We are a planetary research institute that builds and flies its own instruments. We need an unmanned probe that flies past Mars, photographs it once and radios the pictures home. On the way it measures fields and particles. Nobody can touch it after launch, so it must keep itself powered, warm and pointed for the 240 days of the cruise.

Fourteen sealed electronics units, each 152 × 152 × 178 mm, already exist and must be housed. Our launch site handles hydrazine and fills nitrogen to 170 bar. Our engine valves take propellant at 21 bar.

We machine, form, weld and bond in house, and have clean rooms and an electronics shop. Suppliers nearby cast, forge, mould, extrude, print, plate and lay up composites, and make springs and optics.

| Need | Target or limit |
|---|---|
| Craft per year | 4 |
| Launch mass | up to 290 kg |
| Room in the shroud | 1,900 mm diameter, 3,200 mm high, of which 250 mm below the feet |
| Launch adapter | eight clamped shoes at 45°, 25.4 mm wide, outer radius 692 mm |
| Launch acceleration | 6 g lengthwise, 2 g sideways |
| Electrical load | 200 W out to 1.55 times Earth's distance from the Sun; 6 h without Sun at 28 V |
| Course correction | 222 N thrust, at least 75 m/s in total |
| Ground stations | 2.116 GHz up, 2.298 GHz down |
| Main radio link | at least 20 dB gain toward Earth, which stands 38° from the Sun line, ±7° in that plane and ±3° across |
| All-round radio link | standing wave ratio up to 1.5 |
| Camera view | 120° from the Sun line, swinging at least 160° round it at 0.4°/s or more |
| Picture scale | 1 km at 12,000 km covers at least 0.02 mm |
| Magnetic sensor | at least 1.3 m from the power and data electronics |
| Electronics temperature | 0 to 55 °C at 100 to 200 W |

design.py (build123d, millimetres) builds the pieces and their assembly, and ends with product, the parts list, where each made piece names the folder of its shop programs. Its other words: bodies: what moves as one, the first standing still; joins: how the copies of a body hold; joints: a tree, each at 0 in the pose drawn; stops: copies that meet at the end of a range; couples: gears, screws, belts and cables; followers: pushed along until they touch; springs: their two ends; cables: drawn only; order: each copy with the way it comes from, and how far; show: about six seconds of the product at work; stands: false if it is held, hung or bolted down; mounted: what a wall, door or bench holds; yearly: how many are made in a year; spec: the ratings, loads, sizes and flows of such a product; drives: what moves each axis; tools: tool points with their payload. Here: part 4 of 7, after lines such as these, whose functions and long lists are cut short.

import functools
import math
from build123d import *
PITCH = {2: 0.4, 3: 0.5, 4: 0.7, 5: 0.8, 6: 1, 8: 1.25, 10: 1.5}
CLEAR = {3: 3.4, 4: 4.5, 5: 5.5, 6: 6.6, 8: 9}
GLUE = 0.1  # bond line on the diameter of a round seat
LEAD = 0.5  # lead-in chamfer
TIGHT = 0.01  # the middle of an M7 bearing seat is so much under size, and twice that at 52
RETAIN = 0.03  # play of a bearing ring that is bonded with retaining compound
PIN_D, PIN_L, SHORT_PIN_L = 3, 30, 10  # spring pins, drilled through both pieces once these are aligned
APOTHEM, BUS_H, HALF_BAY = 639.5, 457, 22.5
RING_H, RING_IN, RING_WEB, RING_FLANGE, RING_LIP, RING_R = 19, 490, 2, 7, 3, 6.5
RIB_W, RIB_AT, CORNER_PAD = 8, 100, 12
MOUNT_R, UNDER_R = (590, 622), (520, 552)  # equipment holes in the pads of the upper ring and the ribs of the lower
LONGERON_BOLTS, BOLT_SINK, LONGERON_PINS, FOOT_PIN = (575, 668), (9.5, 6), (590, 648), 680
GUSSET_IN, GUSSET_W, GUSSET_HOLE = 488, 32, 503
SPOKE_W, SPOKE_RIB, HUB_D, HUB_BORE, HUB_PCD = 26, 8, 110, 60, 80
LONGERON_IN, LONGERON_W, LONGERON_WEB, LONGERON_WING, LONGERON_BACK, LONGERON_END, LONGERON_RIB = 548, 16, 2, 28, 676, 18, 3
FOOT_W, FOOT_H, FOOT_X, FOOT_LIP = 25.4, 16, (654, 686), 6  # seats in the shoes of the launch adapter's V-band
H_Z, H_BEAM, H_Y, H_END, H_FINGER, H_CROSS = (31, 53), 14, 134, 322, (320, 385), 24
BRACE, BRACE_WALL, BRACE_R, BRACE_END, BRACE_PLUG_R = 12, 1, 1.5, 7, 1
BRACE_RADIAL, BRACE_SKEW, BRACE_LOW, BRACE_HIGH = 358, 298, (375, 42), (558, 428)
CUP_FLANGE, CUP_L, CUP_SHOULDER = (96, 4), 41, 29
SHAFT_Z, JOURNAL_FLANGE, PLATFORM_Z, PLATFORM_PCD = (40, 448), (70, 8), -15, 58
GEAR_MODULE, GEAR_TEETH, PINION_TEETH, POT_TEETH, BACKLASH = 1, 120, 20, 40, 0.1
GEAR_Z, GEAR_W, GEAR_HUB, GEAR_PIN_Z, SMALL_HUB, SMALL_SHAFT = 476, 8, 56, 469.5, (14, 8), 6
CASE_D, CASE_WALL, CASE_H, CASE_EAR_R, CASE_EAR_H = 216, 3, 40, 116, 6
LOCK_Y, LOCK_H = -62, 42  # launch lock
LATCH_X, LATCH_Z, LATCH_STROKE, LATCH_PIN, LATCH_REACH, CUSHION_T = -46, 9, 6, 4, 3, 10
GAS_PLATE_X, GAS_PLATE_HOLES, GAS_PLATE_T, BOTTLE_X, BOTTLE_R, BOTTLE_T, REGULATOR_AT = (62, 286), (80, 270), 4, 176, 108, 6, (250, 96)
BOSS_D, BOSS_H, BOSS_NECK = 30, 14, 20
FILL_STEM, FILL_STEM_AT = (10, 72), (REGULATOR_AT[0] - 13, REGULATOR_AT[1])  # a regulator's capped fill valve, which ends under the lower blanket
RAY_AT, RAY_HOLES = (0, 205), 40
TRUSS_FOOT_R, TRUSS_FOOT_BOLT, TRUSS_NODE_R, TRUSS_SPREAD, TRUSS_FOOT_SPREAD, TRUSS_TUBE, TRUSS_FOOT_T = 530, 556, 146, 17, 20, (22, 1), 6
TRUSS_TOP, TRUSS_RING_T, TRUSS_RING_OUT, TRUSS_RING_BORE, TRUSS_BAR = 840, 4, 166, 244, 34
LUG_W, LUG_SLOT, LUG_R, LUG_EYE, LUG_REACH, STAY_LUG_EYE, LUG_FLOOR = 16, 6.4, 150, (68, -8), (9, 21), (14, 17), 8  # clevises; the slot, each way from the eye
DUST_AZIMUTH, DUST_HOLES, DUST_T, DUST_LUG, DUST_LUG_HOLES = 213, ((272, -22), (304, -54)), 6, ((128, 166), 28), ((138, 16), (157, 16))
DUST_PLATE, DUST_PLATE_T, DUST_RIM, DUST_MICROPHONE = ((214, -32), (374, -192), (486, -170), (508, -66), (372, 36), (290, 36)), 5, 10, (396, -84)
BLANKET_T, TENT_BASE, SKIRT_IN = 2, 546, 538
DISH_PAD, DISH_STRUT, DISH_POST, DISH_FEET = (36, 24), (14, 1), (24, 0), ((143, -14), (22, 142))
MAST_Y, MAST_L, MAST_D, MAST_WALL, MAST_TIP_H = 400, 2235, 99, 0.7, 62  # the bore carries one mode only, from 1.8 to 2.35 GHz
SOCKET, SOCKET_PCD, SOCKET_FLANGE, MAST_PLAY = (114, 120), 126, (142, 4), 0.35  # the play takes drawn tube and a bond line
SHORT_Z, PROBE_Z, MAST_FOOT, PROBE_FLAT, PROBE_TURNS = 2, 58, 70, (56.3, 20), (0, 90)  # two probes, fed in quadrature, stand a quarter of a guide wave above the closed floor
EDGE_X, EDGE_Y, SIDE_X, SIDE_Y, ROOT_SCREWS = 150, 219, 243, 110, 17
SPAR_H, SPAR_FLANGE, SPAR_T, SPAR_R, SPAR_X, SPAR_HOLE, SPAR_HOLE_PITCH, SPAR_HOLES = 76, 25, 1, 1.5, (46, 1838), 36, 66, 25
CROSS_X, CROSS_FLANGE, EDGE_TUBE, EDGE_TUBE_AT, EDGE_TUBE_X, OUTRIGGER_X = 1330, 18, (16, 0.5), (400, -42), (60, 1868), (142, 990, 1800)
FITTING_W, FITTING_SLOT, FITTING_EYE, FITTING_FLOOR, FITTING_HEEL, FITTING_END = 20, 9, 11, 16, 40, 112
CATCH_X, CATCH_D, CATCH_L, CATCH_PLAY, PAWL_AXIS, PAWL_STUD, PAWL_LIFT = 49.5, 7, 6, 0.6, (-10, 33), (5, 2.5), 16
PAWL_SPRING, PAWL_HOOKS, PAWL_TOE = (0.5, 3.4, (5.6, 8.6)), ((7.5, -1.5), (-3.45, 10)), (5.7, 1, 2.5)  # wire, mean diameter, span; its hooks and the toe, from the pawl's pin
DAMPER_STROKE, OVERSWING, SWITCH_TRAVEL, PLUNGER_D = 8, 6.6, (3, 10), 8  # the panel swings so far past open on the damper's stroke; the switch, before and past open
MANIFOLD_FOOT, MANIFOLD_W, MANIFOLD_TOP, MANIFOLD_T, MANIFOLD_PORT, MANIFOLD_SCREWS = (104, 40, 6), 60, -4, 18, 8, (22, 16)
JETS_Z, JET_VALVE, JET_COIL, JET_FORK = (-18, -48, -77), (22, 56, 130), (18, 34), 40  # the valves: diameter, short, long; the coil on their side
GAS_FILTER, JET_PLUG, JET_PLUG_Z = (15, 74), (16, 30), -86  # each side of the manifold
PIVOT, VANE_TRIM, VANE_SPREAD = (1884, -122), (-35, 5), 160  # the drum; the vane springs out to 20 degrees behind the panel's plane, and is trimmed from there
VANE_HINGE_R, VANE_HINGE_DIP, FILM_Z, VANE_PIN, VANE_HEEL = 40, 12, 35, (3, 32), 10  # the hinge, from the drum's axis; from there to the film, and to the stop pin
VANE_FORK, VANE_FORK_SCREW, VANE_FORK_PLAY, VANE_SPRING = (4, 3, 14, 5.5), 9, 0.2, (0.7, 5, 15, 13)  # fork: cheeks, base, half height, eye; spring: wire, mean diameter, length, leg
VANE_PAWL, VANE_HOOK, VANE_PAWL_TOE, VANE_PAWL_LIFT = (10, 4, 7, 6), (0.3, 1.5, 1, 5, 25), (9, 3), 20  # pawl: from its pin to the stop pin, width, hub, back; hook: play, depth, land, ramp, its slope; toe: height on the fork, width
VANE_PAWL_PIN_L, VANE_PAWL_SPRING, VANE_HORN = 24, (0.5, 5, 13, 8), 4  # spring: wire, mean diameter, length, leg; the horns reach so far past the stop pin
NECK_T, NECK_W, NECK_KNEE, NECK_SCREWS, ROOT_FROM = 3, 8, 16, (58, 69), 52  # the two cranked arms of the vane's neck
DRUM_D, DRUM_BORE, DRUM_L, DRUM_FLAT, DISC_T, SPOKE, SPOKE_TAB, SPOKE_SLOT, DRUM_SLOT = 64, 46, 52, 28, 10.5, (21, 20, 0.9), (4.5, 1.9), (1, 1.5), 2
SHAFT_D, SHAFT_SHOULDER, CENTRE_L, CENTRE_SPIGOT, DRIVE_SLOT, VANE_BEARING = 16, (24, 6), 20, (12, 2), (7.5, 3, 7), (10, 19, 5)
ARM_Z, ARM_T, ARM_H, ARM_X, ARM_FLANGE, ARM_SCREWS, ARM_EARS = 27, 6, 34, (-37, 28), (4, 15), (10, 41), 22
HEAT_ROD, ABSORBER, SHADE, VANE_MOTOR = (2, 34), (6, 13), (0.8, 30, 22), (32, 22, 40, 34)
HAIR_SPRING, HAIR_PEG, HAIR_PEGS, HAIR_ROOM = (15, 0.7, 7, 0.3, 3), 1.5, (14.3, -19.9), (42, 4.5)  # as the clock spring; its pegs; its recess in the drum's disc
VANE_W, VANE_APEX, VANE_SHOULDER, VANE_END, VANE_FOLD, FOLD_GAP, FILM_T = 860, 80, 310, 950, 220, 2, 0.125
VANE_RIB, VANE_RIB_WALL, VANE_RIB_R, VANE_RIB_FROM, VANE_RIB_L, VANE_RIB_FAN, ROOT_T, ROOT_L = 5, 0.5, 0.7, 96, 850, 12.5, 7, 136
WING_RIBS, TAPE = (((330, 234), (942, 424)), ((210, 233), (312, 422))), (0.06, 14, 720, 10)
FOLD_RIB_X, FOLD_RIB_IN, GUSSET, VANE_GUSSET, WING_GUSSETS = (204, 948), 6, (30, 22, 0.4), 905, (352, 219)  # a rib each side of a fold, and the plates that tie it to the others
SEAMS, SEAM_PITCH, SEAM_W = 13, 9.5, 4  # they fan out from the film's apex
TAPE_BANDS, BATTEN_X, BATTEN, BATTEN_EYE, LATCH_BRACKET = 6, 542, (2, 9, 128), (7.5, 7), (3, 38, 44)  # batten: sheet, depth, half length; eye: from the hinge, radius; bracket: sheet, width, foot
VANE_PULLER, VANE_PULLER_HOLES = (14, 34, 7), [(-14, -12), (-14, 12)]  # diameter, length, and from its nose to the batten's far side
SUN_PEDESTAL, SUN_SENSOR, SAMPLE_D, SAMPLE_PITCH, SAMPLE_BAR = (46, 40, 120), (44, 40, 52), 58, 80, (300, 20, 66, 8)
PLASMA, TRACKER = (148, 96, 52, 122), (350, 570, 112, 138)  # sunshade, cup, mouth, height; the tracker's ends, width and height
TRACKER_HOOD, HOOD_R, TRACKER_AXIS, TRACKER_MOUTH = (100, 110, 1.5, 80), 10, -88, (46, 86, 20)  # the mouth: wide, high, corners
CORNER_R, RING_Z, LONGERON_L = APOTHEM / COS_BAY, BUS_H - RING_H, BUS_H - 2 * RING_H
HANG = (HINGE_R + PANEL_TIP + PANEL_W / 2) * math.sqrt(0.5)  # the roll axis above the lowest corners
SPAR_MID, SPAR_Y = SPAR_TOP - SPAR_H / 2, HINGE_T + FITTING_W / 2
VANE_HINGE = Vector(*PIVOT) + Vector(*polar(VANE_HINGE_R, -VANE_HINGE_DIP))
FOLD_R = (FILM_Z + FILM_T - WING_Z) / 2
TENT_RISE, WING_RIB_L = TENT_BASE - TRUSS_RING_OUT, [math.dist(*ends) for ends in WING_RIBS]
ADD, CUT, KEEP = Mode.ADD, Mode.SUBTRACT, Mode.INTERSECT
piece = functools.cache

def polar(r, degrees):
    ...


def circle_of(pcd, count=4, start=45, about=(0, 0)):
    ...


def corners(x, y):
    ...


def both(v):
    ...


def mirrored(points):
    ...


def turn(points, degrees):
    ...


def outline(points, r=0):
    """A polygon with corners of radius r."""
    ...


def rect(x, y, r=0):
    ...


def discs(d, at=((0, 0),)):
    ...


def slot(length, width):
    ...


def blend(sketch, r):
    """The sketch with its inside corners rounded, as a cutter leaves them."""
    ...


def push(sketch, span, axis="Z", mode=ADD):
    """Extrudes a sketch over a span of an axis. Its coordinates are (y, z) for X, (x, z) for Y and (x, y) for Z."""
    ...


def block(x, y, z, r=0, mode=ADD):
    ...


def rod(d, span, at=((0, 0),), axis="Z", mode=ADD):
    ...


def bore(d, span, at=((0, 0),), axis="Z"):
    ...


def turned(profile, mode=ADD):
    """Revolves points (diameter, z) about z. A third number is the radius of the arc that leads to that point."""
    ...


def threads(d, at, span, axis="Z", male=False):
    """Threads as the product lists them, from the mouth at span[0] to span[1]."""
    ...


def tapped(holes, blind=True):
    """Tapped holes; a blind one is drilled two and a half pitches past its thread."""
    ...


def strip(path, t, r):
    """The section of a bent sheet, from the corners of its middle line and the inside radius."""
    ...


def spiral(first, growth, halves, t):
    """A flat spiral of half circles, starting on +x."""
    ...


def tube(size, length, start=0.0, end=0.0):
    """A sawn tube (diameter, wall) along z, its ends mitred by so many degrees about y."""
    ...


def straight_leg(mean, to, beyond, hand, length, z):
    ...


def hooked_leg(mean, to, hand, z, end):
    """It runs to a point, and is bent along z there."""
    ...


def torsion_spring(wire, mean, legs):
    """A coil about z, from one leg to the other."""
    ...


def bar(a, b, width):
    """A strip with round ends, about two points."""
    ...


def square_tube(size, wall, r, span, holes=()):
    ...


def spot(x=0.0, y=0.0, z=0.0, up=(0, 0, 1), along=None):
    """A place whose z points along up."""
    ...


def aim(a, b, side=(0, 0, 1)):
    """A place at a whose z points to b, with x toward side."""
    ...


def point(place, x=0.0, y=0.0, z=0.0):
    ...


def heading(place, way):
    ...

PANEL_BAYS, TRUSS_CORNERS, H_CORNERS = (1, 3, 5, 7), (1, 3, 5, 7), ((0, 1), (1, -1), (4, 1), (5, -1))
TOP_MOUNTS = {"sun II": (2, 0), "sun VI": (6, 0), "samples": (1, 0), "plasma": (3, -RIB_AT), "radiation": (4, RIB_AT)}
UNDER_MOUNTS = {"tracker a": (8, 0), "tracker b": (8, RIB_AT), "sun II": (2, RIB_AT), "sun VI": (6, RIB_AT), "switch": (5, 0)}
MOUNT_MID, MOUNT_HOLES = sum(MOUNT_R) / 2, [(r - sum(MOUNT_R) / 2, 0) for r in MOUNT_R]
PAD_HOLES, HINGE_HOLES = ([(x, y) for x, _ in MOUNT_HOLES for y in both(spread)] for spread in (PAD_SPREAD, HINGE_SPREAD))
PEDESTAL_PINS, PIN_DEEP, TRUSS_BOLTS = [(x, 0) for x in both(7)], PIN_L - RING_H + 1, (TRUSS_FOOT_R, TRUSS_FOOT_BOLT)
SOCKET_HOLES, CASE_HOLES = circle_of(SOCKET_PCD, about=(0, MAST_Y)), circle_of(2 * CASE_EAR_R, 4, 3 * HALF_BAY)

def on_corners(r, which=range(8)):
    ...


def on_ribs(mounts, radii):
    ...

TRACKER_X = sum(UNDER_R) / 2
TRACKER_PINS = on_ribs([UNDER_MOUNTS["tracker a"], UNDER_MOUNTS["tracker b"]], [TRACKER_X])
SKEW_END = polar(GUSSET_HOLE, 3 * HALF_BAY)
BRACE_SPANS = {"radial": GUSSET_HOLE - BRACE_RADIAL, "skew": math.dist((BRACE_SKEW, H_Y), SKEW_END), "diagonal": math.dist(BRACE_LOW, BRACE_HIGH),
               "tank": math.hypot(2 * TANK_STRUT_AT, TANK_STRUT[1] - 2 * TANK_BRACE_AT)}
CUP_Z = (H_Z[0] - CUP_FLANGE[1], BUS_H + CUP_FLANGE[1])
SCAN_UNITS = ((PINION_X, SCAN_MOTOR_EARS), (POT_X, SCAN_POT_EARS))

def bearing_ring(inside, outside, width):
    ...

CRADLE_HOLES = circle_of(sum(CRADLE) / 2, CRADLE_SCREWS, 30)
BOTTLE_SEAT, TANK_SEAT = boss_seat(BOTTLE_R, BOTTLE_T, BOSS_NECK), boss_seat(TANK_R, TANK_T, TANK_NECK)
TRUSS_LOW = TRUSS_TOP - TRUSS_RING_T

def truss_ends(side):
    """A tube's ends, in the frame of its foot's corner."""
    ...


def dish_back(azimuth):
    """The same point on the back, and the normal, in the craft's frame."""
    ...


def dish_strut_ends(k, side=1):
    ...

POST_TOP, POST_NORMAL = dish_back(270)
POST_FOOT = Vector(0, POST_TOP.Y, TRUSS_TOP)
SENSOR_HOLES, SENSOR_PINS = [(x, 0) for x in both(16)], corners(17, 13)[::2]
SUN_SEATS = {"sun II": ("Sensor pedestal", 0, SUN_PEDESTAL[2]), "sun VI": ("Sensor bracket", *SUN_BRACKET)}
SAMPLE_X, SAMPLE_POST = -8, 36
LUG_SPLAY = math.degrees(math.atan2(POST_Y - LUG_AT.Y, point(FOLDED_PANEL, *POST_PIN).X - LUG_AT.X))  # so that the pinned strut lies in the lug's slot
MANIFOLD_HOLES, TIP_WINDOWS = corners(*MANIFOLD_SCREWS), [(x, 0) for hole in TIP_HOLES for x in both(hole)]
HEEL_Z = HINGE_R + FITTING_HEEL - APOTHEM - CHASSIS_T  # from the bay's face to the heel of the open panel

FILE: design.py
def root_case(d, high):
    """A cruise damper's or switch's case, on the bay's face."""
    block(both(ROOT_SCREWS + 6), both(8), (0, 3), 3)
    rod(d, (0, high))
    bore(CLEAR[4], (0, 3), [(x, 0) for x in both(ROOT_SCREWS)])
    bore(PLUNGER_D + 0.1, (2, high))


@piece
def make_cruise_damper():
    with BuildPart() as part:
        root_case(24, PAWL_AXIS[1] - 3.5 - DAMPER_STROKE)
    return part.part


@piece
def make_cruise_damper_rod():
    """Keyed in its case and sprung outward. It carries the pawl, and so damps the latched panel as well."""
    x, z = PAWL_AXIS
    with BuildPart() as part:
        rod(PLUNGER_D, (2.5 + DAMPER_STROKE, HEEL_Z))
        for side in both(1):
            block((x - 3.2, 0), (side * 3.1, side * 5), (z - 3.5, z + 3.5))
        block((x + 4.5, 0), both(5), (z - 3.5, z + PAWL_TOE[1]))
        rod(2.5, (-10, 5), [PAWL_AXIS], "Y")
        rod(4.4, (-10, -9.2), [PAWL_AXIS], "Y")
        bore(PAWL_SPRING[0] + 0.1, (-5, -1), [(x + PAWL_HOOKS[0][0], z + PAWL_HOOKS[0][1])], "Y")
    return part.part


@piece
def make_cruise_damper_pawl():
    """Its spring holds its toe on the rod. The heel rides up the ramp of its stud, and the slot's wall comes to lie behind the stud."""
    (x, z), (d, deep), side = PAWL_AXIS, PAWL_STUD, -FITTING_W / 2
    stud = HEEL_Z + CATCH_X - FITTING_HEEL - (CATCH_D - d) / 2 + CATCH_PLAY
    with BuildPart() as part:
        rod(d, (side - 1, side + deep), [(0, stud)], "X")
        push(outline([(side - 0.6, stud + d / 2), (side + deep, stud - d / 2 + 0.5), (side + deep, stud + d)]), both(d), "Y", CUT)
        block((x - 3.2, side - 0.6), both(3), (z, stud + 4))
        rod(6.4, both(3), [PAWL_AXIS], "Y")
        block((x, x + PAWL_TOE[0]), both(3), (z + PAWL_TOE[1], z + PAWL_TOE[2]))
        bore(2.6, both(3), [PAWL_AXIS], "Y")
    return part.part


def pawl_spring_legs():
    """One is hooked into the damper's rod, and the other behind the pawl."""
    _, mean, (near, far) = PAWL_SPRING
    return hooked_leg(mean, PAWL_HOOKS[0], -1, far, 2), hooked_leg(mean, PAWL_HOOKS[1], 1, near, -1)


@piece
def make_pawl_spring():
    return torsion_spring(*PAWL_SPRING[:2], pawl_spring_legs())


@piece
def make_panel_switch():
    with BuildPart() as part:
        root_case(15, 28)
    return part.part


@piece
def make_panel_switch_plunger():
    """Pressed by the open panel. It has more travel left than the damper, so the switch is never the stop."""
    with BuildPart() as part:
        rod(PLUNGER_D, (2 + SWITCH_TRAVEL[1], HEEL_Z))
    return part.part


# ---------------------------------------------------------------- jets, vane actuators and vanes
TIP_X = SPAR_X[1] + SPAR_T
STANDOFF_H = PIVOT[0] + ARM_X[0] - TIP_X
STANDOFFS = corners(ARM_SCREWS[1], ARM_SCREWS[0])
JETS_UP, BEAM_UP = [z - PIVOT[1] for z in JETS_Z], SPAR_MID - PIVOT[1]

@piece
def make_jet_manifold():
    """Carries the jet valves, and below them the vane's actuator on four standoffs. x across the panel, y up from the pivot, z outward."""
    wide, low, side, top = MANIFOLD_FOOT[0] / 2, MANIFOLD_FOOT[1] / 2, MANIFOLD_W / 2, MANIFOLD_TOP - PIVOT[1]
    half = [(wide, -low), (wide, low), (side, low), (side, top)]
    with BuildPart() as part:
        push(blend(outline([*half, *[(-x, y) for x, y in reversed(half)]]), RING_R), (0, MANIFOLD_FOOT[2]))
        block(both(side), (low + RING_R + 1, top), (0, MANIFOLD_T))
        rod(10, (0, STANDOFF_H), STANDOFFS)
        bore(4, (0, STANDOFF_H), STANDOFFS)
        tapped(threads(6, [(JET_PLUG_Z - PIVOT[1], MANIFOLD_T / 2)], (side, side - 8), "X"))
        bore(4, (0, MANIFOLD_T), [(x, BEAM_UP + y) for x, y in MANIFOLD_HOLES])
        tapped(threads(10, [(BEAM_UP, MANIFOLD_PORT)], (-side, 12.5 - side), "X"))
        bore(5, (-side, 1), [(BEAM_UP, MANIFOLD_PORT)], "X")
        tapped(threads(8, [(0, MANIFOLD_PORT)], (top, top - 9), "Y"), blind=False)  # the gas passage, and the plug that closes it
        bore(8 - PITCH[8], (JETS_UP[-1] - 5, top), [(0, MANIFOLD_PORT)], "Y")
        tapped(threads(6, [(0, y) for y in JETS_UP], (MANIFOLD_T, MANIFOLD_T - 7)))
    return part.part


@piece
def make_pressure_plug():
    with BuildPart() as part:
        rod(8, (-8, 0))
        push(outline(circle_of(4.6, 6, 0)), (-4, 0), mode=CUT)
    return part.part


@piece
def make_gas_filter():
    d, length = GAS_FILTER
    with BuildPart() as part:
        turned([(4, -10), (10, -10), (10, 0), (10, 22), (d, 25), (d, length - 22), (9, length - 19), (9, length), (4, length)])
        for span in ((0, 7), (length - 12, length - 3)):
            push(outline(circle_of(d, 6, 0)), span)
        bore(4, (-10, length))
    return part.part


@piece
def make_jet_plug():
    d, length = JET_PLUG
    with BuildPart() as part:
        turned([(0, -6), (6, -6), (6, 0), (d, 0), (d, 6), (d - 3, 6), (d - 3, 10), (d, 10), (d, length - 10), (8, length - 4), (8, length), (0, length)])
    return part.part


def jet_valve(length, stem, coil_at, coil_turn, cants=(0,)):
    """Nozzles and coil swivel on the stem, and are clamped once it is screwed home."""
    d, (coil, reach) = JET_VALVE[0], JET_COIL
    body = coil_at + coil / 2 + 2
    with BuildPart() as part:
        turned([(0, -6), (6, -6), (6, 0), (stem, 0), (stem, coil_at - coil / 2 - 2), (d, coil_at - coil / 2 - 2), (d, body), (stem - 4, body + 3), (stem - 4, body + 6), (stem, body + 8), (stem, length), (0, length)])
        push(outline(circle_of(d, 6, 0)), (0, 6))
        with Locations(spot(0, 0, coil_at, (*polar(1, coil_turn), 0))):
            Cylinder(coil / 2, reach, align=(Align.CENTER, Align.CENTER, Align.MIN))
        add([Solid.make_cone(2, 4, 14, Plane((*polar(4, a), length - 7), z_dir=(*polar(1, a), 0))) for a in cants])
        add([Solid.make_cone(0.4, 3.2, 18, Plane((*polar(1, a), length - 7), z_dir=(*polar(1, a), 0))) for a in cants], mode=CUT)
        bore(3, (-6, length - 4))
    return part.part


JET_COILS = ((24, 90), (22, 180), (38, 90))  # from the manifold, and from the nozzle


@piece
def make_long_jet_valve():
    return jet_valve(JET_VALVE[2], 19, *JET_COILS[0])


@piece
def make_jet_valve():
    return jet_valve(JET_VALVE[1], 14, *JET_COILS[1])


@piece
def make_forked_jet_valve():
    """Its two nozzles blow past the neck of the vane."""
    return jet_valve(JET_VALVE[2], 16, *JET_COILS[2], both(JET_FORK))


ARM_HOLES, FORK_HOLES = ([(x, 0) for x in both(spread)] for spread in (ARM_EARS, VANE_FORK_SCREW))


@piece
def make_actuator_arm():
    """z = 0 on the face toward the drum."""
    with BuildPart() as part:
        with BuildSketch() as plan:
            add(rect(ARM_X, both(ARM_H / 2)))
            fillet(plan.vertices().group_by(Axis.X)[-1], 14)
        extrude(amount=ARM_T)
        block((ARM_X[0], ARM_X[0] + ARM_FLANGE[0]), both(ARM_H / 2), (ARM_T, ARM_T + ARM_FLANGE[1]))
        bore(VANE_BEARING[1] - TIGHT, (0, VANE_BEARING[2]))
        bore(VANE_BEARING[1] - 2, (0, ARM_T))
        bore(3, (0, ARM_T), ARM_HOLES)
        bore(HAIR_PEG + 0.1, (0, ARM_T), [(HAIR_PEGS[0], 0)])
        bore(CLEAR[4], (ARM_X[0], ARM_X[0] + ARM_FLANGE[0]), [(y, ARM_SCREWS[1] - ARM_Z) for y in both(ARM_SCREWS[0])], "X")
    return part.part


@piece
def make_shaft_centre():
    with BuildPart() as part:
        rod(SHAFT_D, both(CENTRE_L / 2))
        rod(CENTRE_SPIGOT[0] - GLUE, both(CENTRE_L / 2 + CENTRE_SPIGOT[1]))
        bore(HEAT_ROD[0] + GLUE, both(CENTRE_L))
        for k in range(4):
            push(Rot(0, 0, 90 * k) * rect((SHAFT_D / 2 - SPOKE_SLOT[1], SHAFT_D), both(SPOKE_SLOT[0] / 2)), both(CENTRE_L / 2), mode=CUT)
    return part.part


@piece
def make_shaft_end():
    low, collar, face, end = CENTRE_L / 2, DRUM_L / 2 - SHAFT_SHOULDER[1], DRUM_L / 2, ARM_Z + VANE_BEARING[2] - 0.3
    journal, step = VANE_BEARING[0] - RETAIN, ARM_Z - 0.1
    with BuildPart() as part:
        turned([(0, low + CENTRE_SPIGOT[1]), (CENTRE_SPIGOT[0], low + CENTRE_SPIGOT[1]), (CENTRE_SPIGOT[0], low), (SHAFT_D, low), (SHAFT_D, collar), (SHAFT_SHOULDER[0], collar),
                (SHAFT_SHOULDER[0], face), (12.5, face), (12.5, step), (journal, step), (journal, end - 0.3), (journal - 0.6, end), (0, end)])
        bore(DRIVE_SLOT[1], (low, end))
        push(slot(*DRIVE_SLOT[:2]), (end - DRIVE_SLOT[2], end), mode=CUT)
    return part.part


@piece
def make_bimetal_spoke():
    start = SHAFT_D / 2 - SPOKE_SLOT[1]
    with BuildPart() as part:
        block((start, start + SPOKE[0]), both(SPOKE[2] / 2), both(SPOKE[1] / 2))
        block((start + SPOKE[0] - SPOKE_TAB[0], start + SPOKE[0]), both(SPOKE_TAB[1] / 2), both(SPOKE[1] / 2))
    return part.part


@piece
def make_drum():
    with BuildPart() as part:
        rod(DRUM_D, both(DRUM_L / 2))
        bore(DRUM_BORE, both(DRUM_L / 2))
        for axis in "XY":
            push(Rot(0, 0, 90) * slot(SPOKE[1] + DRUM_SLOT + 1, DRUM_SLOT), both(DRUM_D), axis, CUT)
        block(both(DRUM_D), (DRUM_FLAT, DRUM_D), both(DRUM_L / 2), mode=CUT)
        bore(3, (0, DRUM_D), FORK_HOLES, "Y")
    return part.part


@piece
def make_drum_disc():
    low, step, d = DRUM_L / 2 - DISC_T, DRUM_L / 2 - SHAFT_SHOULDER[1] - 0.2, DRUM_BORE - GLUE
    room, floor = HAIR_ROOM[0], DRUM_L / 2 - HAIR_ROOM[1]
    with BuildPart() as part:
        turned([(SHAFT_D + 0.3, low), (d - 2 * LEAD, low), (d, low + LEAD), (d, DRUM_L / 2), (room, DRUM_L / 2), (room, floor), (SHAFT_SHOULDER[0] + 0.4, floor), (SHAFT_SHOULDER[0] + 0.4, step), (SHAFT_D + 0.3, step)])
        bore(HAIR_PEG + 0.1, (low, floor), [(HAIR_PEGS[1], 0)])
    return part.part


@piece
def make_hair_spring():
    """From the arm to the drum. It keeps drum, spokes, shaft and motor's gearing on the same flanks, so none of the spokes' small stroke is lost in play."""
    first, growth, halves, t, width = HAIR_SPRING
    with BuildPart() as part:
        push(spiral(first, growth, halves, t), both(width / 2))
        for x, way in zip(HAIR_PEGS, (1, -1)):
            rod(HAIR_PEG, (-way * width / 2, way * (width / 2 + 5)), [(x, 0)])
    return part.part


@piece
def make_heat_rod():
    return tube((HEAT_ROD[0], 0), HEAT_ROD[1])


@piece
def make_heat_absorber():
    d, length = ABSORBER
    with BuildPart() as part:
        turned([(HEAT_ROD[0] + GLUE, 0), (d, 0), (d, length - LEAD), (d - 2 * LEAD, length), (0, length), (0, 6), (HEAT_ROD[0] + GLUE, 6)])
    return part.part


@piece
def make_absorber_shade():
    """On the arm's outer face; its roof is toward -y, with the window half over the absorber."""
    t, high, reach = SHADE
    with BuildPart() as part:
        push(strip([(6, t / 2), (-high, t / 2), (-high, reach)], t, 1), both(ARM_EARS + 5), "X")
        block(both(12), (-12, 6), (0, t), mode=CUT)
        bore(CLEAR[3], (0, t), ARM_HOLES)
        push(rect((0, 7), (6, 13)), (-high - t, -high + t), "Y", CUT)
    return part.part


@piece
def make_vane_motor():
    gear, gear_l, can, can_l = VANE_MOTOR
    with BuildPart() as part:
        block(both(ARM_EARS + 4.5), both(5), (0, 3), 4)
        turned([(7.1, -0.9), (16.95, -0.9), (16.95, 0), (gear, 0), (gear, gear_l), (can - 3, gear_l), (can - 3, gear_l + can_l), (0, gear_l + can_l), (0, 10), (7.1, 10)])
        bore(7.1, (0, 3))
        bore(CLEAR[3], (0, 3), ARM_HOLES)
    return part.part


@piece
def make_vane_motor_shaft():
    with BuildPart() as part:
        rod(7, (-0.5, 9.9))
        push(slot(DRIVE_SLOT[0] - 0.6, DRIVE_SLOT[1] - 0.06), (-DRIVE_SLOT[2] - 0.5, -0.5))
    return part.part


@piece
def make_vane_bearing_inner():
    return bearing_ring(VANE_BEARING[0], 12.9, VANE_BEARING[2])


@piece
def make_vane_bearing_outer():
    return bearing_ring(13, VANE_BEARING[1], VANE_BEARING[2])


# On the vane, x runs from the hinge to the far end and z from the hinge to the film.
NECK_Y, NECK_Z, NECK_SEAT = VANE_PIN[1] / 2 - NECK_T, FILM_Z - ROOT_T / 2, VANE_PIN[0] - 2 * TIGHT  # the ISO 8734 pins are pressed into the arms and the fork
NECK_ANGLE = math.degrees(math.atan2(NECK_Z, NECK_KNEE))
HEEL_STOWED, FORK_BASE = 180 + NECK_ANGLE + VANE_HINGE_DIP, DRUM_FLAT - VANE_HINGE_R  # in the fork's frame: x away from the drum, z along the hinge
VANE_PAWL_AT = Rot(0, 0, HEEL_STOWED + VANE_SPREAD - 90) * Pos(-VANE_PAWL[0], VANE_HEEL)  # on the fork: x toward the stop pin of the spread vane, along its path
VANE_PAWL_Z = NECK_Y - 2 * VANE_FORK_PLAY - VANE_FORK[0] - VANE_PAWL[1]  # it lies at one cheek, and its spring fills the rest of the gap
RIB_ANGLES = (0, VANE_RIB_FAN, -VANE_RIB_FAN)
FOLD_X = VANE_APEX + (VANE_SHOULDER - VANE_APEX) * VANE_FOLD / (VANE_W / 2)


@piece
def make_vane_fork():
    """On the drum's flat. The vane swings anticlockwise on its pin, until the stop pin meets the two horns. These also carry the pawl's pin."""
    (cheek, base, high, eye), half = VANE_FORK, NECK_Y - VANE_FORK_PLAY
    horn = turn([(r, VANE_PIN[0] / 2) for r in (0, VANE_HEEL + VANE_HORN)], HEEL_STOWED + VANE_SPREAD)
    pivot, crest = (tuple(point(VANE_PAWL_AT, 0, y))[:2] for y in (0, VANE_HORN))
    with BuildPart() as part:
        with BuildSketch() as side:
            Circle(eye)
            add(outline([(FORK_BASE, -high), (FORK_BASE + base, -high), (FORK_BASE + base, -eye), (0, -eye), *horn, crest, (pivot[0], high), (FORK_BASE, high)]))
            add(discs(2 * VANE_HORN, [pivot]))
        push(blend(side.sketch, 3.2), both(half))
        block((FORK_BASE + base, high), both(2 * high), both(half - cheek), mode=CUT)
        bore(VANE_PIN[0] + 0.1, both(half))
        bore(NECK_SEAT, both(half), [pivot])
        bore(CLEAR[3], (FORK_BASE, FORK_BASE + base), FORK_HOLES, "X")
    return part.part


def vane_spring_legs():
    """One stands on the fork's base, and the other bears on the stop pin."""
    wire, mean, length, leg = VANE_SPRING
    foot = (FORK_BASE + VANE_FORK[1] + wire / 2 - 0.05, 3 - VANE_FORK[2])
    return hooked_leg(mean, foot, 1, (length - wire) / 2, 0)[:2], straight_leg(mean, polar(VANE_HEEL, HEEL_STOWED), (VANE_PIN[0] + wire) / 2, -1, leg, (wire - length) / 2)


@piece
def make_vane_spring():
    return torsion_spring(*VANE_SPRING[:2], vane_spring_legs())


def to_vane_pawl(x, y):
    """From the fork's x and y to the pawl's."""
    return tuple(point(VANE_PAWL_AT.inverse(), x, y))[:2]


@piece
def make_vane_pawl():
    """Locks the spread vane, which the motor's thrust would fold. The stop pin lifts it by its ramp, and then pulls on the hook in line with the pivot. Its toe rests on the fork's base."""
    (reach, wide, hub, back), (play, deep, land, ramp, slope), (up, toe) = VANE_PAWL, VANE_HOOK, VANE_PAWL_TOE
    throat = VANE_PIN[0] / 2 + play
    hook = reach + throat
    nose = (hook + land + ramp, ramp * math.tan(math.radians(slope)) - deep)
    with BuildPart() as part:
        with BuildSketch() as side:
            Circle(hub / 2)
            add(outline([polar(hub / 2, -45), (reach - throat, throat), (hook, throat), (hook, -deep), (hook + land, -deep), nose, (hook + land, back), (reach / 2, back), polar(hub / 2, 115)]))
            add(bar((0, 0), to_vane_pawl(FORK_BASE + VANE_FORK[1] + toe / 2, up), toe))
        push(blend(side.sketch, 1.6), (0, wide))
        bore(VANE_PIN[0] + 0.1, (0, wide))
    return part.part


def vane_pawl_spring_legs():
    """One lies on the edge of the fork's base, and the other is hooked over the pawl's back."""
    (wire, mean, length, leg), (_, base, high, _) = VANE_PAWL_SPRING, VANE_FORK
    near = VANE_PAWL_Z - VANE_FORK_PLAY - wire / 2
    return (straight_leg(mean, to_vane_pawl(FORK_BASE + base, high), wire / 2 - 0.03, -1, leg, near + wire - length),
            hooked_leg(mean, (leg, VANE_PAWL[3] + wire / 2), 1, near, VANE_PAWL_Z + VANE_PAWL[1] - wire))


@piece
def make_vane_pawl_spring():
    return torsion_spring(*VANE_PAWL_SPRING[:2], vane_pawl_spring_legs())


@piece
def make_vane_pin(length):
    with BuildPart() as part:
        rod(VANE_PIN[0], both(length / 2))
        chamfer(part.edges().filter_by(GeomType.CIRCLE), 0.3)
    return part.part


@piece
def make_vane_arm():
    """Cranked, so that the stowed vane passes under the drum; its x and y are the vane's x and z."""
    knee = (NECK_KNEE, NECK_Z)
    with BuildPart() as part:
        with BuildSketch() as side:
            add(bar((0, 0), knee, NECK_W))
            add(bar(knee, (NECK_SCREWS[1] + 1, NECK_Z), NECK_W))
            Circle(VANE_FORK[3])
        push(blend(side.sketch, 4), (0, NECK_T))
        bore(NECK_SEAT, (0, NECK_T), [(0, 0), polar(VANE_HEEL, NECK_ANGLE)])
        bore(CLEAR[3], (0, NECK_T), [(x, NECK_Z) for x in NECK_SCREWS])
    return part.part


@piece
def make_vane_root():
    """The arms are screwed to its neck, and the ribs bonded into its three grooves."""
    half = [(ROOT_FROM, NECK_Y), (VANE_APEX - 2, NECK_Y), (VANE_RIB_FROM - 6, 27), (ROOT_L, 38)]
    with BuildPart() as part:
        push(blend(outline([*half, *mirrored(half[::-1])]), 5.5), (0, ROOT_T))
        for angle in RIB_ANGLES:
            push(Rot(0, 0, angle) * rect((VANE_RIB_FROM - 3, 2 * ROOT_L), both(VANE_RIB / 2 + GLUE / 2), 2.5), (ROOT_T - VANE_RIB, ROOT_T), mode=CUT)
        for s in (1, -1):
            tapped(threads(3, [(x, ROOT_T / 2) for x in NECK_SCREWS], (s * NECK_Y, s * (NECK_Y - 6.5)), "Y"))
    return part.part


# The pin puller hangs from the cross member, with x along its pin and z toward the film. The pin passes through the eye of the stowed vane's batten.
VANE_LATCH = spot(VANE_HINGE.X - BATTEN_X - VANE_PULLER[2], 0, VANE_HINGE.Y - BATTEN_EYE[0] + LATCH_Z, (0, 0, -1), (1, 0, 0))


@piece
def make_vane_puller():
    d, length, _ = VANE_PULLER
    with BuildPart() as part:
        block((-22, -6), both(16), (0, 2), 3)
        block((-22, -6), both(4), (0, LATCH_Z))
        rod(d, (6 - length, 0), [(0, LATCH_Z)], "X")
        rod(d - 4, (-length, 0), [(0, LATCH_Z)], "X")
        bore(LATCH_PIN + 0.1, (-16 - LATCH_STROKE, 0), [(0, LATCH_Z)], "X")
        bore(CLEAR[3], (0, 2), VANE_PULLER_HOLES)
    return part.part


@piece
def make_vane_puller_pin():
    with BuildPart() as part:
        rod(LATCH_PIN, (-16, VANE_PULLER[2] + LATCH_REACH), [(0, LATCH_Z)], "X")
    return part.part


@piece
def make_vane_batten():
    """Bonded across the three ribs; its arms reach the ribs at the folds. x across the vane, y from the hinge to the film."""
    (t, deep, half), (eye, r) = BATTEN, BATTEN_EYE
    with BuildPart() as part:
        block(both(half), (FILM_Z - deep, FILM_Z), (0, t))
        block(both(VANE_FOLD - FOLD_RIB_IN - VANE_RIB), (FILM_Z - VANE_RIB, FILM_Z), (0, t))
        block(both(r), (eye, FILM_Z), (0, t))
        rod(2 * r, (0, t), [(0, eye)])
        bore(LATCH_PIN + 0.4, (0, t), [(0, eye)])
        for cos, sin in (polar(1, angle) for angle in RIB_ANGLES):
            x, notch = (BATTEN_X + t / 2) * sin / cos, (VANE_RIB + t * abs(sin)) / cos + 2 * GLUE
            block((x - notch / 2, x + notch / 2), (FILM_Z - VANE_RIB, FILM_Z), (0, t), mode=CUT)
    return part.part


@piece
def make_latch_bracket():
    """In the frame of the pin puller, which stands on its foot."""
    (t, wide, foot), back = LATCH_BRACKET, CROSS_X - VANE_LATCH.position.X
    with BuildPart() as part:
        push(strip([(back + t / 2, VANE_LATCH.position.Z - SPAR_MID - SPAR_H / 4), (back + t / 2, -t / 2), (back + foot, -t / 2)], t, t), both(wide / 2), "Y")
        bore(3, (-t, 0), VANE_PULLER_HOLES)
    return part.part


def rib(length):
    return square_tube(VANE_RIB, VANE_RIB_WALL, VANE_RIB_R, (0, length))


@piece
def make_vane_rib():
    return rib(VANE_RIB_L)


@piece
def make_fold_rib():
    return rib(FOLD_RIB_X[1] - FOLD_RIB_X[0])


@piece
def make_rib_gusset():
    """y = 0 on the fold rib's outer side."""
    length, wide, t = GUSSET
    with BuildPart() as part:
        block(both(length / 2), (-wide, 0), (0, t), 2)
    return part.part


@piece
def make_long_wing_rib():
    return rib(WING_RIB_L[0])


@piece
def make_short_wing_rib():
    return rib(WING_RIB_L[1])


@piece
def make_vane_film():
    edge = VANE_FOLD - FOLD_GAP
    with BuildPart() as part:
        push(outline([(VANE_APEX, 0), (FOLD_X, edge), (VANE_END, edge), (VANE_END, -edge), (FOLD_X, -edge)]), (0, FILM_T))
    return part.part


@piece
def make_wing_film():
    """y from the fold."""
    with BuildPart() as part:
        push(outline([(FOLD_X, FOLD_GAP), (VANE_SHOULDER, VANE_W / 2 - VANE_FOLD), (VANE_END, VANE_W / 2 - VANE_FOLD), (VANE_END, FOLD_GAP)]), both(FILM_T / 2))
    return part.part


def seam_tape(field, spine):
    """The strips that cover the film's seams within a field, cut as one piece with the spine that holds them together."""
    with BuildPart() as part:
        with BuildSketch():
            with Locations((VANE_APEX, 0)):
                for k in range(SEAMS):
                    Rectangle(VANE_END, SEAM_W, (k - SEAMS // 2) * SEAM_PITCH, (Align.MIN, Align.CENTER))
            add(spine)
            add(field, mode=KEEP)
        extrude(amount=FILM_T / 2, both=True)
    return part.part


@piece
def make_vane_seam_tape():
    edge, hub = VANE_FOLD - TAPE[1] - FOLD_GAP, VANE_APEX + 2
    return seam_tape(outline([(hub, 0), (FOLD_X, edge), (VANE_END - 1, edge), (VANE_END - 1, -edge), (FOLD_X, -edge)]), discs(100, [(VANE_APEX, 0)]))


@piece
def make_wing_seam_tape():
    """y from the vane's middle."""
    near, far = VANE_FOLD + TAPE[1] + FOLD_GAP, VANE_W / 2 - 1
    return seam_tape(outline([(FOLD_X + 20, near), (VANE_SHOULDER + 10, far), (VANE_END - 1, far), (VANE_END - 1, near)]), rect((0, VANE_END), (near, near + SEAM_W)))


@piece
def make_tape_hinge():
    """Bent double about x as stowed. Its bands are cambered like a steel rule: they spread the wing, and lock when straight."""
    t, leg, length, band = TAPE
    with BuildPart() as part:
        with BuildSketch() as section:
            with Locations((-leg, 0)):
                SlotCenterToCenter(2 * leg, 2 * (FOLD_R + t))
                SlotCenterToCenter(2 * leg, 2 * FOLD_R, mode=CUT)
            add(rect((-4 * leg, -leg), both(leg)), mode=CUT)
        push(section.sketch, both(length / 2), "X")
        pitch = (length - band) / (TAPE_BANDS - 1)
        for k in range(TAPE_BANDS - 1):
            block((band + k * pitch - length / 2, (k + 1) * pitch - length / 2), (0, leg), both(leg), mode=CUT)
    return part.part


# ---------------------------------------------------------------- standard fasteners
HEADS = {"ISO4762": {3: (5.5, 3, 2.5), 4: (7, 4, 3), 5: (8.5, 5, 4), 6: (10, 6, 5), 8: (13, 8, 6)}, "ISO7380": {3: (5.7, 1.65, 2), 4: (7.6, 2.2, 2.5), 5: (9.5, 2.75, 3)}}
SHOULDER_SCREWS = {6: (5, 9.5, 10, 4.5, 3), 8: (6, 11, 13, 5.5, 4)}  # ISO 7379: thread, its length, head, its height, key


@piece
def make_screw(standard, d, length):
    head, high, key = HEADS[standard][d]
    crown = [(head, 0.9 * high), (0.9 * head, high)] if standard == "ISO4762" else [(head, 0.15 * high), (0.8 * head, 0.65 * high), (0.5 * head, high)]
    with BuildPart() as part:
        turned([(0, -length), (0.77 * d, -length), (d, 0.12 * d - length), (d, 0), (head, 0), *crown, (0, high)])
        push(outline(circle_of(key / math.cos(math.pi / 6), 6)), (0.45 * high, high), mode=CUT)
    return part.part


@piece
def make_shoulder_screw(d, length):
    thread, reach, head, high, key = SHOULDER_SCREWS[d]
    with BuildPart() as part:
        turned([(0, high), (head, high), (head, 0), (d - 0.02, 0), (d - 0.02, -length), (thread, -length), (thread, -length - reach), (0, -length - reach)])
        push(outline(circle_of(key / math.cos(math.pi / 6), 6)), (0.4 * high, high), mode=CUT)
    return part.part


@piece
def make_set_screw():
    with BuildPart() as part:
        turned([(0, -5), (2.3, -5), (3, -4.6), (3, 0), (0, 0)])
        push(outline(circle_of(1.7, 6)), (-2, 0), mode=CUT)
    return part.part


@piece
def make_spring_pin(d, length):
    """As fitted; free, it is a tenth wider."""
    with BuildPart() as part:
        turned([(0.6 * d, -length), (0.85 * d, -length), (d, 0.2 * d - length), (d, -0.2 * d), (0.85 * d, 0), (0.6 * d, 0)])
        block((0, d), both(0.15), (-length, 0), mode=CUT)
    return part.part


@piece
def make_lock_nut(d):
    flats, metal, high = {3: (5.5, 2.4, 4), 5: (8, 4.7, 6.2), 6: (10, 5.2, 7)}[d]
    with BuildPart() as part:
        push(outline(circle_of(flats / math.cos(math.pi / 6), 6, 0)), (0, metal))
        turned([(0, metal), (0.94 * flats, metal), (0.8 * flats, high), (0, high)])
        bore(d, (0, high))
    return part.part


# ---------------------------------------------------------------- assembly
CRAFT = spot(0, 0, HANG, (-1, 0, 0), (0, -1, 0))
X, Y, Z, BACK_X, BACK_Y, BACK_Z = (1, 0, 0), (0, 1, 0), (0, 0, 1), (-1, 0, 0), (0, -1, 0), (0, 0, -1)
FLIP = Rot(180, 0, 0)
NUMERALS = dict(enumerate(("I", "II", "III", "IV", "V", "VI", "VII", "VIII"), 1))
PLACES, BODIES, FASTENERS = {}, {"bus": []}, {}
JOINS, JOINTS, STOPS, COUPLES, FOLLOWERS, SPRINGS, DRIVES, CABLES = [], [], [], [], [], [], [], []


def bay(n):
    """x outward through the middle of bay n."""
    return CRAFT * Rot(0, 0, -45 * n)


def corner(n):
    return CRAFT * Rot(0, 0, HALF_BAY - 45 * n)


def face(n):
    return bay(n) * spot(APOTHEM, 0, BUS_H / 2, X, Y)


def listed(vector):
    return [round(v, 4) for v in vector]


def join(a, b, how):
    JOINS.extend([a, other, how] for other in ([b] if isinstance(b, str) else b))


def joint(name, on, moves, place, axis, span, kind="hinge", **more):
    JOINTS.append({"name": name, "type": kind, "on": on, "moves": moves, "at": listed(place.position), "axis": listed(heading(place, axis)), **({"range": list(span)} if span else {}), **more})


def hook_spring(copy, place, legs, *bodies):
    SPRINGS.append({"copy": copy, **{end: [body, listed(point(place, *leg[-1]))] for end, body, leg in zip(("from", "to"), bodies, legs)}})


class Bench:
    """A list of assembly steps. A way is given in the coordinates of the piece that is put on."""

    def __init__(self, name=None, body="bus"):
        self.name, self.body, self.steps = name, body, []

    def copy(self, name, place, body=None):
        PLACES.setdefault(name, []).append(place)
        BODIES.setdefault(body or self.body, []).append(copy := f"{name}-{len(PLACES[name])}")
        return copy

    def step(self, copies, place, way, travel, path=None, **more):
        if path:
            more["path"] = [listed(point(place, *move) - place.position) for move in path]
        elif self.steps and way:
            more.update({"from": listed(heading(place, way)), "travel": travel})
        self.steps.append({"put": copies, **more})

    def put(self, name, place, way=Z, travel=60, body=None, path=None, **joins):
        self.step([copy := self.copy(name, place, body)], place, way, travel, path)
        for how, other in joins.items():
            join(copy, other, how)
        return copy

    def many(self, name, places, way=Z, travel=60, body=None, **joins):
        self.step(copies := [self.copy(name, place, body) for place in places], places[0], way, travel)
        for how, other in joins.items():
            for copy in copies:
                join(copy, other, how)
        return copies

    def unit(self, fixed, moving, place, body, way=Z, travel=60, on=None):
        """The two parts of a bought unit."""
        self.step(copies := [self.copy(fixed, place, on), self.copy(moving, place, body)], place, way, travel)
        return copies

    def screw(self, d, length, place, at=((0, 0),), standard="ISO4762", body=None, onward=None):
        """onward: the rest of the way out, for screws that stand in a recess."""
        name = f"{'Cap' if standard == 'ISO4762' else 'Button'} screw M{d}x{length}, thread lock"
        FASTENERS[name] = {"bought": f"{standard} M{d}x{length}", "material": "titanium"}
        copies = [self.copy(name, place * Pos(x, y), body) for x, y in at]
        self.step(copies, place, Z, length + 4, onward and [(0, 0, length + 4), onward])
        return copies

    def button(self, d, length, place, at=((0, 0),)):
        return self.screw(d, length, place, at, "ISO7380")

    def pin(self, place, at, through, name="Locating pin"):
        """Spring pins, driven in flush; through: the copies that they grip."""
        return self.many(name, [place * Pos(x, y) for x, y in at], Z, PIN_L + 10, press=through)

    def mount(self, group, place, way=Z, travel=60, path=None):
        self.steps.append({"group": group.name, "steps": group.steps})
        self.step(["@" + group.name], place, way, travel, path)


def under(place, z=0.0):
    """A place for screws that go in from below; their y is mirrored."""
    return place * Pos(0, 0, z) * FLIP


def fit_brace(bus, name, place, travel, path=None):
    """A tube with a plug bonded into each end."""
    brace = Bench(f"{name.lower()} {len(PLACES.get(name, ())) + 1}")
    pipe = brace.put(name, place)
    for z, way in ((0, BACK_Z), (BRACE_SPANS[name.split()[0].lower()], Z)):
        brace.put("Brace plug", place * Pos(0, 0, z), way, 20, glue=pipe)
    bus.mount(brace, place, X, travel, path)


def build_frame(bus):
    ring = bus.put("Lower ring", CRAFT)
    for n in range(8):
        longeron = bus.put("Longeron", corner(n) * Pos(CORNER_R, 0, RING_H))
        bus.screw(5, 22, under(corner(n), BOLT_SINK[1]), [(LONGERON_BOLTS[0], 0)])
        bus.pin(under(corner(n)), [(r, 0) for r in LONGERON_PINS], [ring, longeron])
        foot = bus.put("Foot", seat := corner(n) * Pos(LONGERON_BOLTS[1], 0), BACK_Z)
        bus.screw(5, 35, under(seat, 10 - FOOT_H))
        bus.pin(under(corner(n), -FOOT_H), [(FOOT_PIN, 0)], [ring, foot])
    level, inner_ends = RING_H + BRACE / 2, []
    for n, side in H_CORNERS:
        sx = 1 if n < 2 else -1
        sy = sx * side
        for name, a, b in (("Radial brace", *(on_corners(r, [n])[0] for r in (BRACE_RADIAL, GUSSET_HOLE))), ("Skew brace", (sx * BRACE_SKEW, sy * H_Y), (sx * SKEW_END[0], sy * SKEW_END[1]))):
            fit_brace(bus, name, CRAFT * aim((*a, level), (*b, level)), 60)
            bus.screw(4, 25, CRAFT * Pos(*b, H_Z[0]))
            inner_ends.append(a)
    bus.put("H-frame", CRAFT * Pos(0, 0, H_Z[0]), Z, 450)
    bus.screw(4, 25, under(CRAFT, RING_H), mirrored(inner_ends))
    for n, side in H_CORNERS:
        y = side * (LONGERON_W + BRACE) / 2
        fit_brace(bus, "Diagonal brace", corner(n) * aim((BRACE_LOW[0], y, BRACE_LOW[1]), (BRACE_HIGH[0], y, BRACE_HIGH[1]), (0, side, 0)), 30)
        for x, z in (BRACE_LOW, BRACE_HIGH):
            bus.screw(4, 25, corner(n) * spot(x, y + side * BRACE / 2, z, (0, side, 0)))
    return ring

def vessel(bench, half, seat, centre, gap, bosses):
    """Two spun domes, welded at the girth, with a boss welded into each pole."""
    domes, poles = [], []
    for place, name in zip((centre * Pos(0, 0, -gap / 2), centre * FLIP * Pos(0, 0, -gap / 2)), bosses):
        domes.append(bench.put(half, place, BACK_Z, seat + 10))
        poles.append(under(place, -seat))
        bench.put(name, poles[-1], Z, 20, weld=domes[-1])
    return domes, poles


BOTTLE_Z = H_Z[1] + GAS_PLATE_T + BOSS_H + BOTTLE_SEAT


def build_gas(bus):
    for k in range(2):
        side, gas = CRAFT * Rot(0, 0, 180 * k), Bench(f"gas system {k + 1}")
        domes, poles = vessel(gas, "Bottle half", BOTTLE_SEAT, side * Pos(BOTTLE_X, 0, BOTTLE_Z), 0, ("Mounting boss", "Port boss"))
        join(*domes, "weld")
        gas.put("Line fitting", poles[1] * Pos(0, 0, BOSS_H), Z, 20)
        gas.put("Bottle cradle", side * Pos(BOTTLE_X, 0, H_Z[1] + GAS_PLATE_T), BACK_Z, glue=domes[0])
        base = Bench(f"gas plate {k + 1}")
        base.put("Gas plate", plate := side * Pos(0, 0, H_Z[1]))
        base.put("Gas regulator", plate * Pos(*REGULATOR_AT, GAS_PLATE_T), Z, FILL_STEM[1] + 10)
        base.screw(5, 10, under(plate), mirrored([REGULATOR_AT]))
        gas.mount(base, plate, BACK_Z, 80)
        gas.screw(4, 12, under(plate * Pos(BOTTLE_X, 0)), CRADLE_HOLES)
        gas.screw(8, 12, under(plate), [(BOTTLE_X, 0)])
        bus.mount(gas, plate, Z, 450)
        bus.screw(4, 12, plate * Pos(0, 0, GAS_PLATE_T), [(x, y) for x in GAS_PLATE_HOLES for y in both(H_Y)])
    bus.put("Cosmic ray telescope", CRAFT * Pos(*RAY_AT, H_Z[1]), Z, 450)
    bus.screw(4, 30, under(CRAFT, H_Z[0]), [(x, -H_Y) for x in both(RAY_HOLES)])
    bus.put("Platform lock", CRAFT * Pos(0, LOCK_Y, H_Z[1]), Z, 450)


def fit_bearing_cup(bus, place):
    cup = bus.put("Bearing cup", place, BACK_Z)
    bus.screw(4, 12, under(place), circle_of(HUB_PCD))
    outer, inner = bus.unit("Scan bearing outer ring", "Scan bearing inner ring", place, "platform", BACK_Z, 20)
    join(outer, cup, "press")
    return cup


def build_top_of_frame(bus):
    lower = fit_bearing_cup(bus, CRAFT * Pos(0, 0, CUP_Z[0]))
    centre = bus.put("Centre tube", CRAFT * Pos(0, 0, CUP_Z[0] + CUP_SHOULDER), glue=lower)
    ring = bus.put("Upper ring", CRAFT * Pos(0, 0, RING_Z))
    bus.screw(5, 22, CRAFT * Pos(0, 0, BUS_H - BOLT_SINK[1]), [p for r in LONGERON_BOLTS for p in on_corners(r)])
    for n in range(8):
        bus.pin(corner(n) * Pos(0, 0, BUS_H), [(r, 0) for r in LONGERON_PINS], [ring, f"Longeron-{n + 1}"])
    join(fit_bearing_cup(bus, under(CRAFT, CUP_Z[1])), centre, "glue")


def build_scan_drive(bus):
    shaft = Bench("scan shaft", "platform")
    pipe = shaft.put("Scan shaft", CRAFT * Pos(0, 0, SHAFT_Z[0]))
    shaft.put("Lower journal", CRAFT * Pos(0, 0, PLATFORM_Z), BACK_Z, glue=pipe)
    journal = shaft.put("Upper journal", CRAFT * Pos(0, 0, SHAFT_Z[1]), glue=pipe)
    shaft.put("Preload spring", under(CRAFT, CUP_Z[0]), BACK_Z, 480)
    bus.mount(shaft, CRAFT, BACK_Z, 520)
    gear = bus.put("Scan gear", CRAFT * Pos(0, 0, GEAR_Z), body="platform")
    bus.put("Gear pin", CRAFT * spot(0, GEAR_HUB / 2, GEAR_PIN_Z, Y), Z, 20, body="platform", press=[gear, journal])
    joint("scan", "bus", "platform", CRAFT * Pos(0, 0, PLATFORM_Z), Z, (-90, 90))
    drive, lid = Bench("scan actuator"), CRAFT * Pos(0, 0, BUS_H + CASE_H)
    drive.put("Case bush", lid, glue=drive.put("Scan case", CRAFT * Pos(0, 0, BUS_H)))
    for (x, ears), unit, wheel, teeth in zip(SCAN_UNITS, ("Scan motor", "Scan potentiometer"), ("Scan pinion", "Potentiometer gear"), (PINION_TEETH, POT_TEETH)):
        body, clock = wheel.lower(), Rot(0, 0, 180 / teeth)
        drive.step(parts := [drive.copy(unit, lid * Pos(x, 0)), drive.copy(unit + " shaft", lid * Pos(x, 0) * clock, body)], lid, Z, 40)
        drive.screw(3, 6, lid * Pos(x, 0, 3), [(0, y) for y in both(ears)])
        small = drive.put(wheel, hub := CRAFT * Pos(x, 0, GEAR_Z) * clock, BACK_Z, body=body)
        drive.put("Set screw, thread lock", hub * spot(SMALL_SHAFT / 2 + 4.5, 0, GEAR_W + SMALL_HUB[1] / 2, X, Z), body=body, path=[(0, 0, 26), (-60, 0, 0)] if teeth == POT_TEETH else [(0, 0, 14), (-60, 0, 0)])
        joint(body, "bus", body, hub, Z, None)
        COUPLES.append({"follows": body, "drive": "scan", "ratio": -GEAR_TEETH / teeth, "between": [small, gear]})
        if unit == "Scan motor":
            DRIVES.append({"joint": "scan", "by": parts, "rated": 6, "peak": 9, "speed": 0.5})
    bus.mount(drive, CRAFT)
    bus.screw(4, 12, CRAFT * Pos(0, 0, BUS_H + CASE_EAR_H), CASE_HOLES)


def upright(azimuth, r=0.0, z=0.0, splay=0.0):
    """x outward, y toward the Sun."""
    return CRAFT * Rot(0, 0, azimuth) * Pos(r, 0, z) * Rot(0, 0, splay) * Rot(90, 0, 0)


LAUNCH_LUGS = [upright(-45 * n + s * HALF_BAY, LUG_R, TRUSS_TOP, s * (LUG_SPLAY - HALF_BAY)) for n in PANEL_BAYS for s in (1, -1)]


def build_truss(bus):
    truss = Bench("top truss")
    ring = truss.put("Truss ring", CRAFT * Pos(0, 0, TRUSS_LOW))
    for n in TRUSS_CORNERS:
        tubes = [truss.put("Truss tube", corner(n) * aim(*truss_ends(s)), BACK_Z, weld=ring) for s in (1, -1)]
        truss.put("Truss foot", corner(n) * Pos(TRUSS_FOOT_BOLT, 0, BUS_H), BACK_Z, weld=tubes)
    for place in LAUNCH_LUGS:
        truss.put("Truss lug", place, Y, 40, weld=ring)
    truss.put("Stay lug", upright(90, LUG_R, TRUSS_TOP), Y, 40, weld=ring)
    truss.put("Dust lug", upright(DUST_AZIMUTH, 0, TRUSS_TOP), Y, 40, weld=ring)
    truss.put("Dish post", CRAFT * Pos(POST_FOOT) * Rot(0, 0, math.degrees(math.atan2(POST_NORMAL.Y, POST_NORMAL.X))), weld=ring)
    for side, azimuth in ((1, 30), (-1, 150)):
        legs = [truss.put(name, CRAFT * aim(*dish_strut_ends(k, side)), Z, weld=ring) for k, name in enumerate(("Front dish strut", "Rear dish strut"))]
        at, normal = dish_back(azimuth)
        truss.put("Dish pad", CRAFT * aim(at - normal * DISH_PAD[1], at), weld=legs)
    bus.put("Mast socket", socket := CRAFT * Pos(0, MAST_Y, BUS_H))
    bus.screw(4, 12, socket * Pos(0, 0, SOCKET_FLANGE[1]), circle_of(SOCKET_PCD))
    for angle in PROBE_TURNS:
        bus.put("Probe launcher", socket * Rot(0, 0, angle) * spot(0, -PROBE_FLAT[0], PROBE_Z, BACK_Y, X), Z, 50)
    bus.mount(truss, CRAFT, Z, 150)
    bus.screw(5, 16, CRAFT * Pos(0, 0, BUS_H + TRUSS_FOOT_T), [p for r in TRUSS_BOLTS for p in on_corners(r, TRUSS_CORNERS)])
    # The blankets are taped and tied to the frame, and come off again
    bus.put("Blanket skirt", CRAFT * Pos(0, 0, BUS_H), Z, 700, glue="Upper ring-1")


def build_tent(bus):
    """Laced on over the truss when the bays and the motor have been plugged in, by hand through the windows of the upper ring."""
    gores = []
    for n in range(1, 9):
        place = bay(n) * spot(TENT_BASE, 0, BUS_H + BLANKET_T, (1, 0, 1), Y)
        gores.append(bus.copy("Mast gore" if n == 6 else "Blanket gore", place))
        bus.step(gores[-1:], place, None, 0, in_place="tied")
    for a, b in zip(gores, gores[1:] + gores[:1]):
        join(a, ["Blanket skirt-1", b], "sew")
    bus.put("Blanket cap", CRAFT * Pos(0, 0, TRUSS_TOP), Z, 300, glue="Truss ring-1")


def on_ring(bus, name, n, t, place=None, pins=(), screws=(4, 25, PAD_HOLES)):
    """Stands a piece on a pad of the upper ring, and screws and pins it from below."""
    seat, (d, length, holes) = bay(n) * Pos(MOUNT_MID, t, BUS_H), screws
    copy = bus.put(name, place or seat, Z, 150)
    bus.screw(d, length, under(seat, -RING_H), holes)
    if pins:
        bus.pin(under(seat, -RING_H), pins, ["Upper ring-1", copy])
    return copy, seat


def build_instruments(bus):
    for key, (name, x, z) in SUN_SEATS.items():
        pedestal, seat = on_ring(bus, name, *TOP_MOUNTS[key], pins=PEDESTAL_PINS)
        sensor = bus.put("Sun sensor", top := seat * Pos(x, 0, z))
        bus.screw(4, 10, top * Pos(0, 0, 4), SENSOR_HOLES)
        bus.pin(top * Pos(0, 0, 4), SENSOR_PINS, [sensor, pedestal], "Sensor pin")
    bar, seat = on_ring(bus, "Sample bar", *TOP_MOUNTS["samples"])
    bus.many("Sample disc", [seat * Pos(SAMPLE_X, (k - 1.5) * SAMPLE_PITCH, SAMPLE_BAR[2]) for k in range(4)], glue=bar)
    on_ring(bus, "Plasma probe", *TOP_MOUNTS["plasma"])
    on_ring(bus, "Trapped radiation detector", *TOP_MOUNTS["radiation"])
    bus.put("Dust bracket", bracket := upright(DUST_AZIMUTH, 0, TRUSS_TOP) * Pos(0, 0, -DUST_T), Y, 80)
    bus.screw(5, 12, under(bracket, -DUST_T / 2), mirrored(DUST_LUG_HOLES))
    bus.put("Dust detector", plate := bracket * Pos(0, 0, -DUST_T / 2), X, 200)
    bus.screw(4, 10, under(plate, -DUST_PLATE_T), mirrored(DUST_HOLES))


def build_underside(bus):
    bus.put("Lower blanket", CRAFT * Pos(0, 0, -BLANKET_T), BACK_Z, glue="Lower ring-1")
    tracker = bus.put("Canopus tracker", seat := bay(8) * Pos(TRACKER_X, RIB_AT / 2, 0), BACK_Z)
    hood = bus.put("Tracker hood", front := seat * spot(TRACKER[1] - TRACKER_X, 0, TRACKER_AXIS, X, Y), glue=tracker)
    bus.put("Tracker baffle", front * Pos(0, 0, TRACKER_HOOD[3]), glue=hood)
    for key, name in (("sun II", "Secondary Sun sensor"), ("sun VI", "Secondary Sun sensor"), ("switch", "Separation switch")):
        bus.put(name, under(bay(UNDER_MOUNTS[key][0]) * Pos(TRACKER_X, UNDER_MOUNTS[key][1])))
    bus.screw(4, 25, CRAFT * Pos(0, 0, RING_H), on_ribs(UNDER_MOUNTS.values(), UNDER_R))
    bus.pin(CRAFT * Pos(0, 0, RING_H), TRACKER_PINS, ["Lower ring-1", tracker])


def bolt_eye(bus, eye, name="Stay bolt", beyond=0):
    """A shoulder screw through a clevis whose middle is the eye's xy plane, and its nut."""
    bus.put(name, eye * Pos(0, 0, LUG_W / 2 + beyond), Z, LUG_W + beyond + 11)
    bus.put("Strut nut", under(eye, -LUG_W / 2), Z, 11, path=beyond and [(0, 0, 10), (60, 0, 0)])
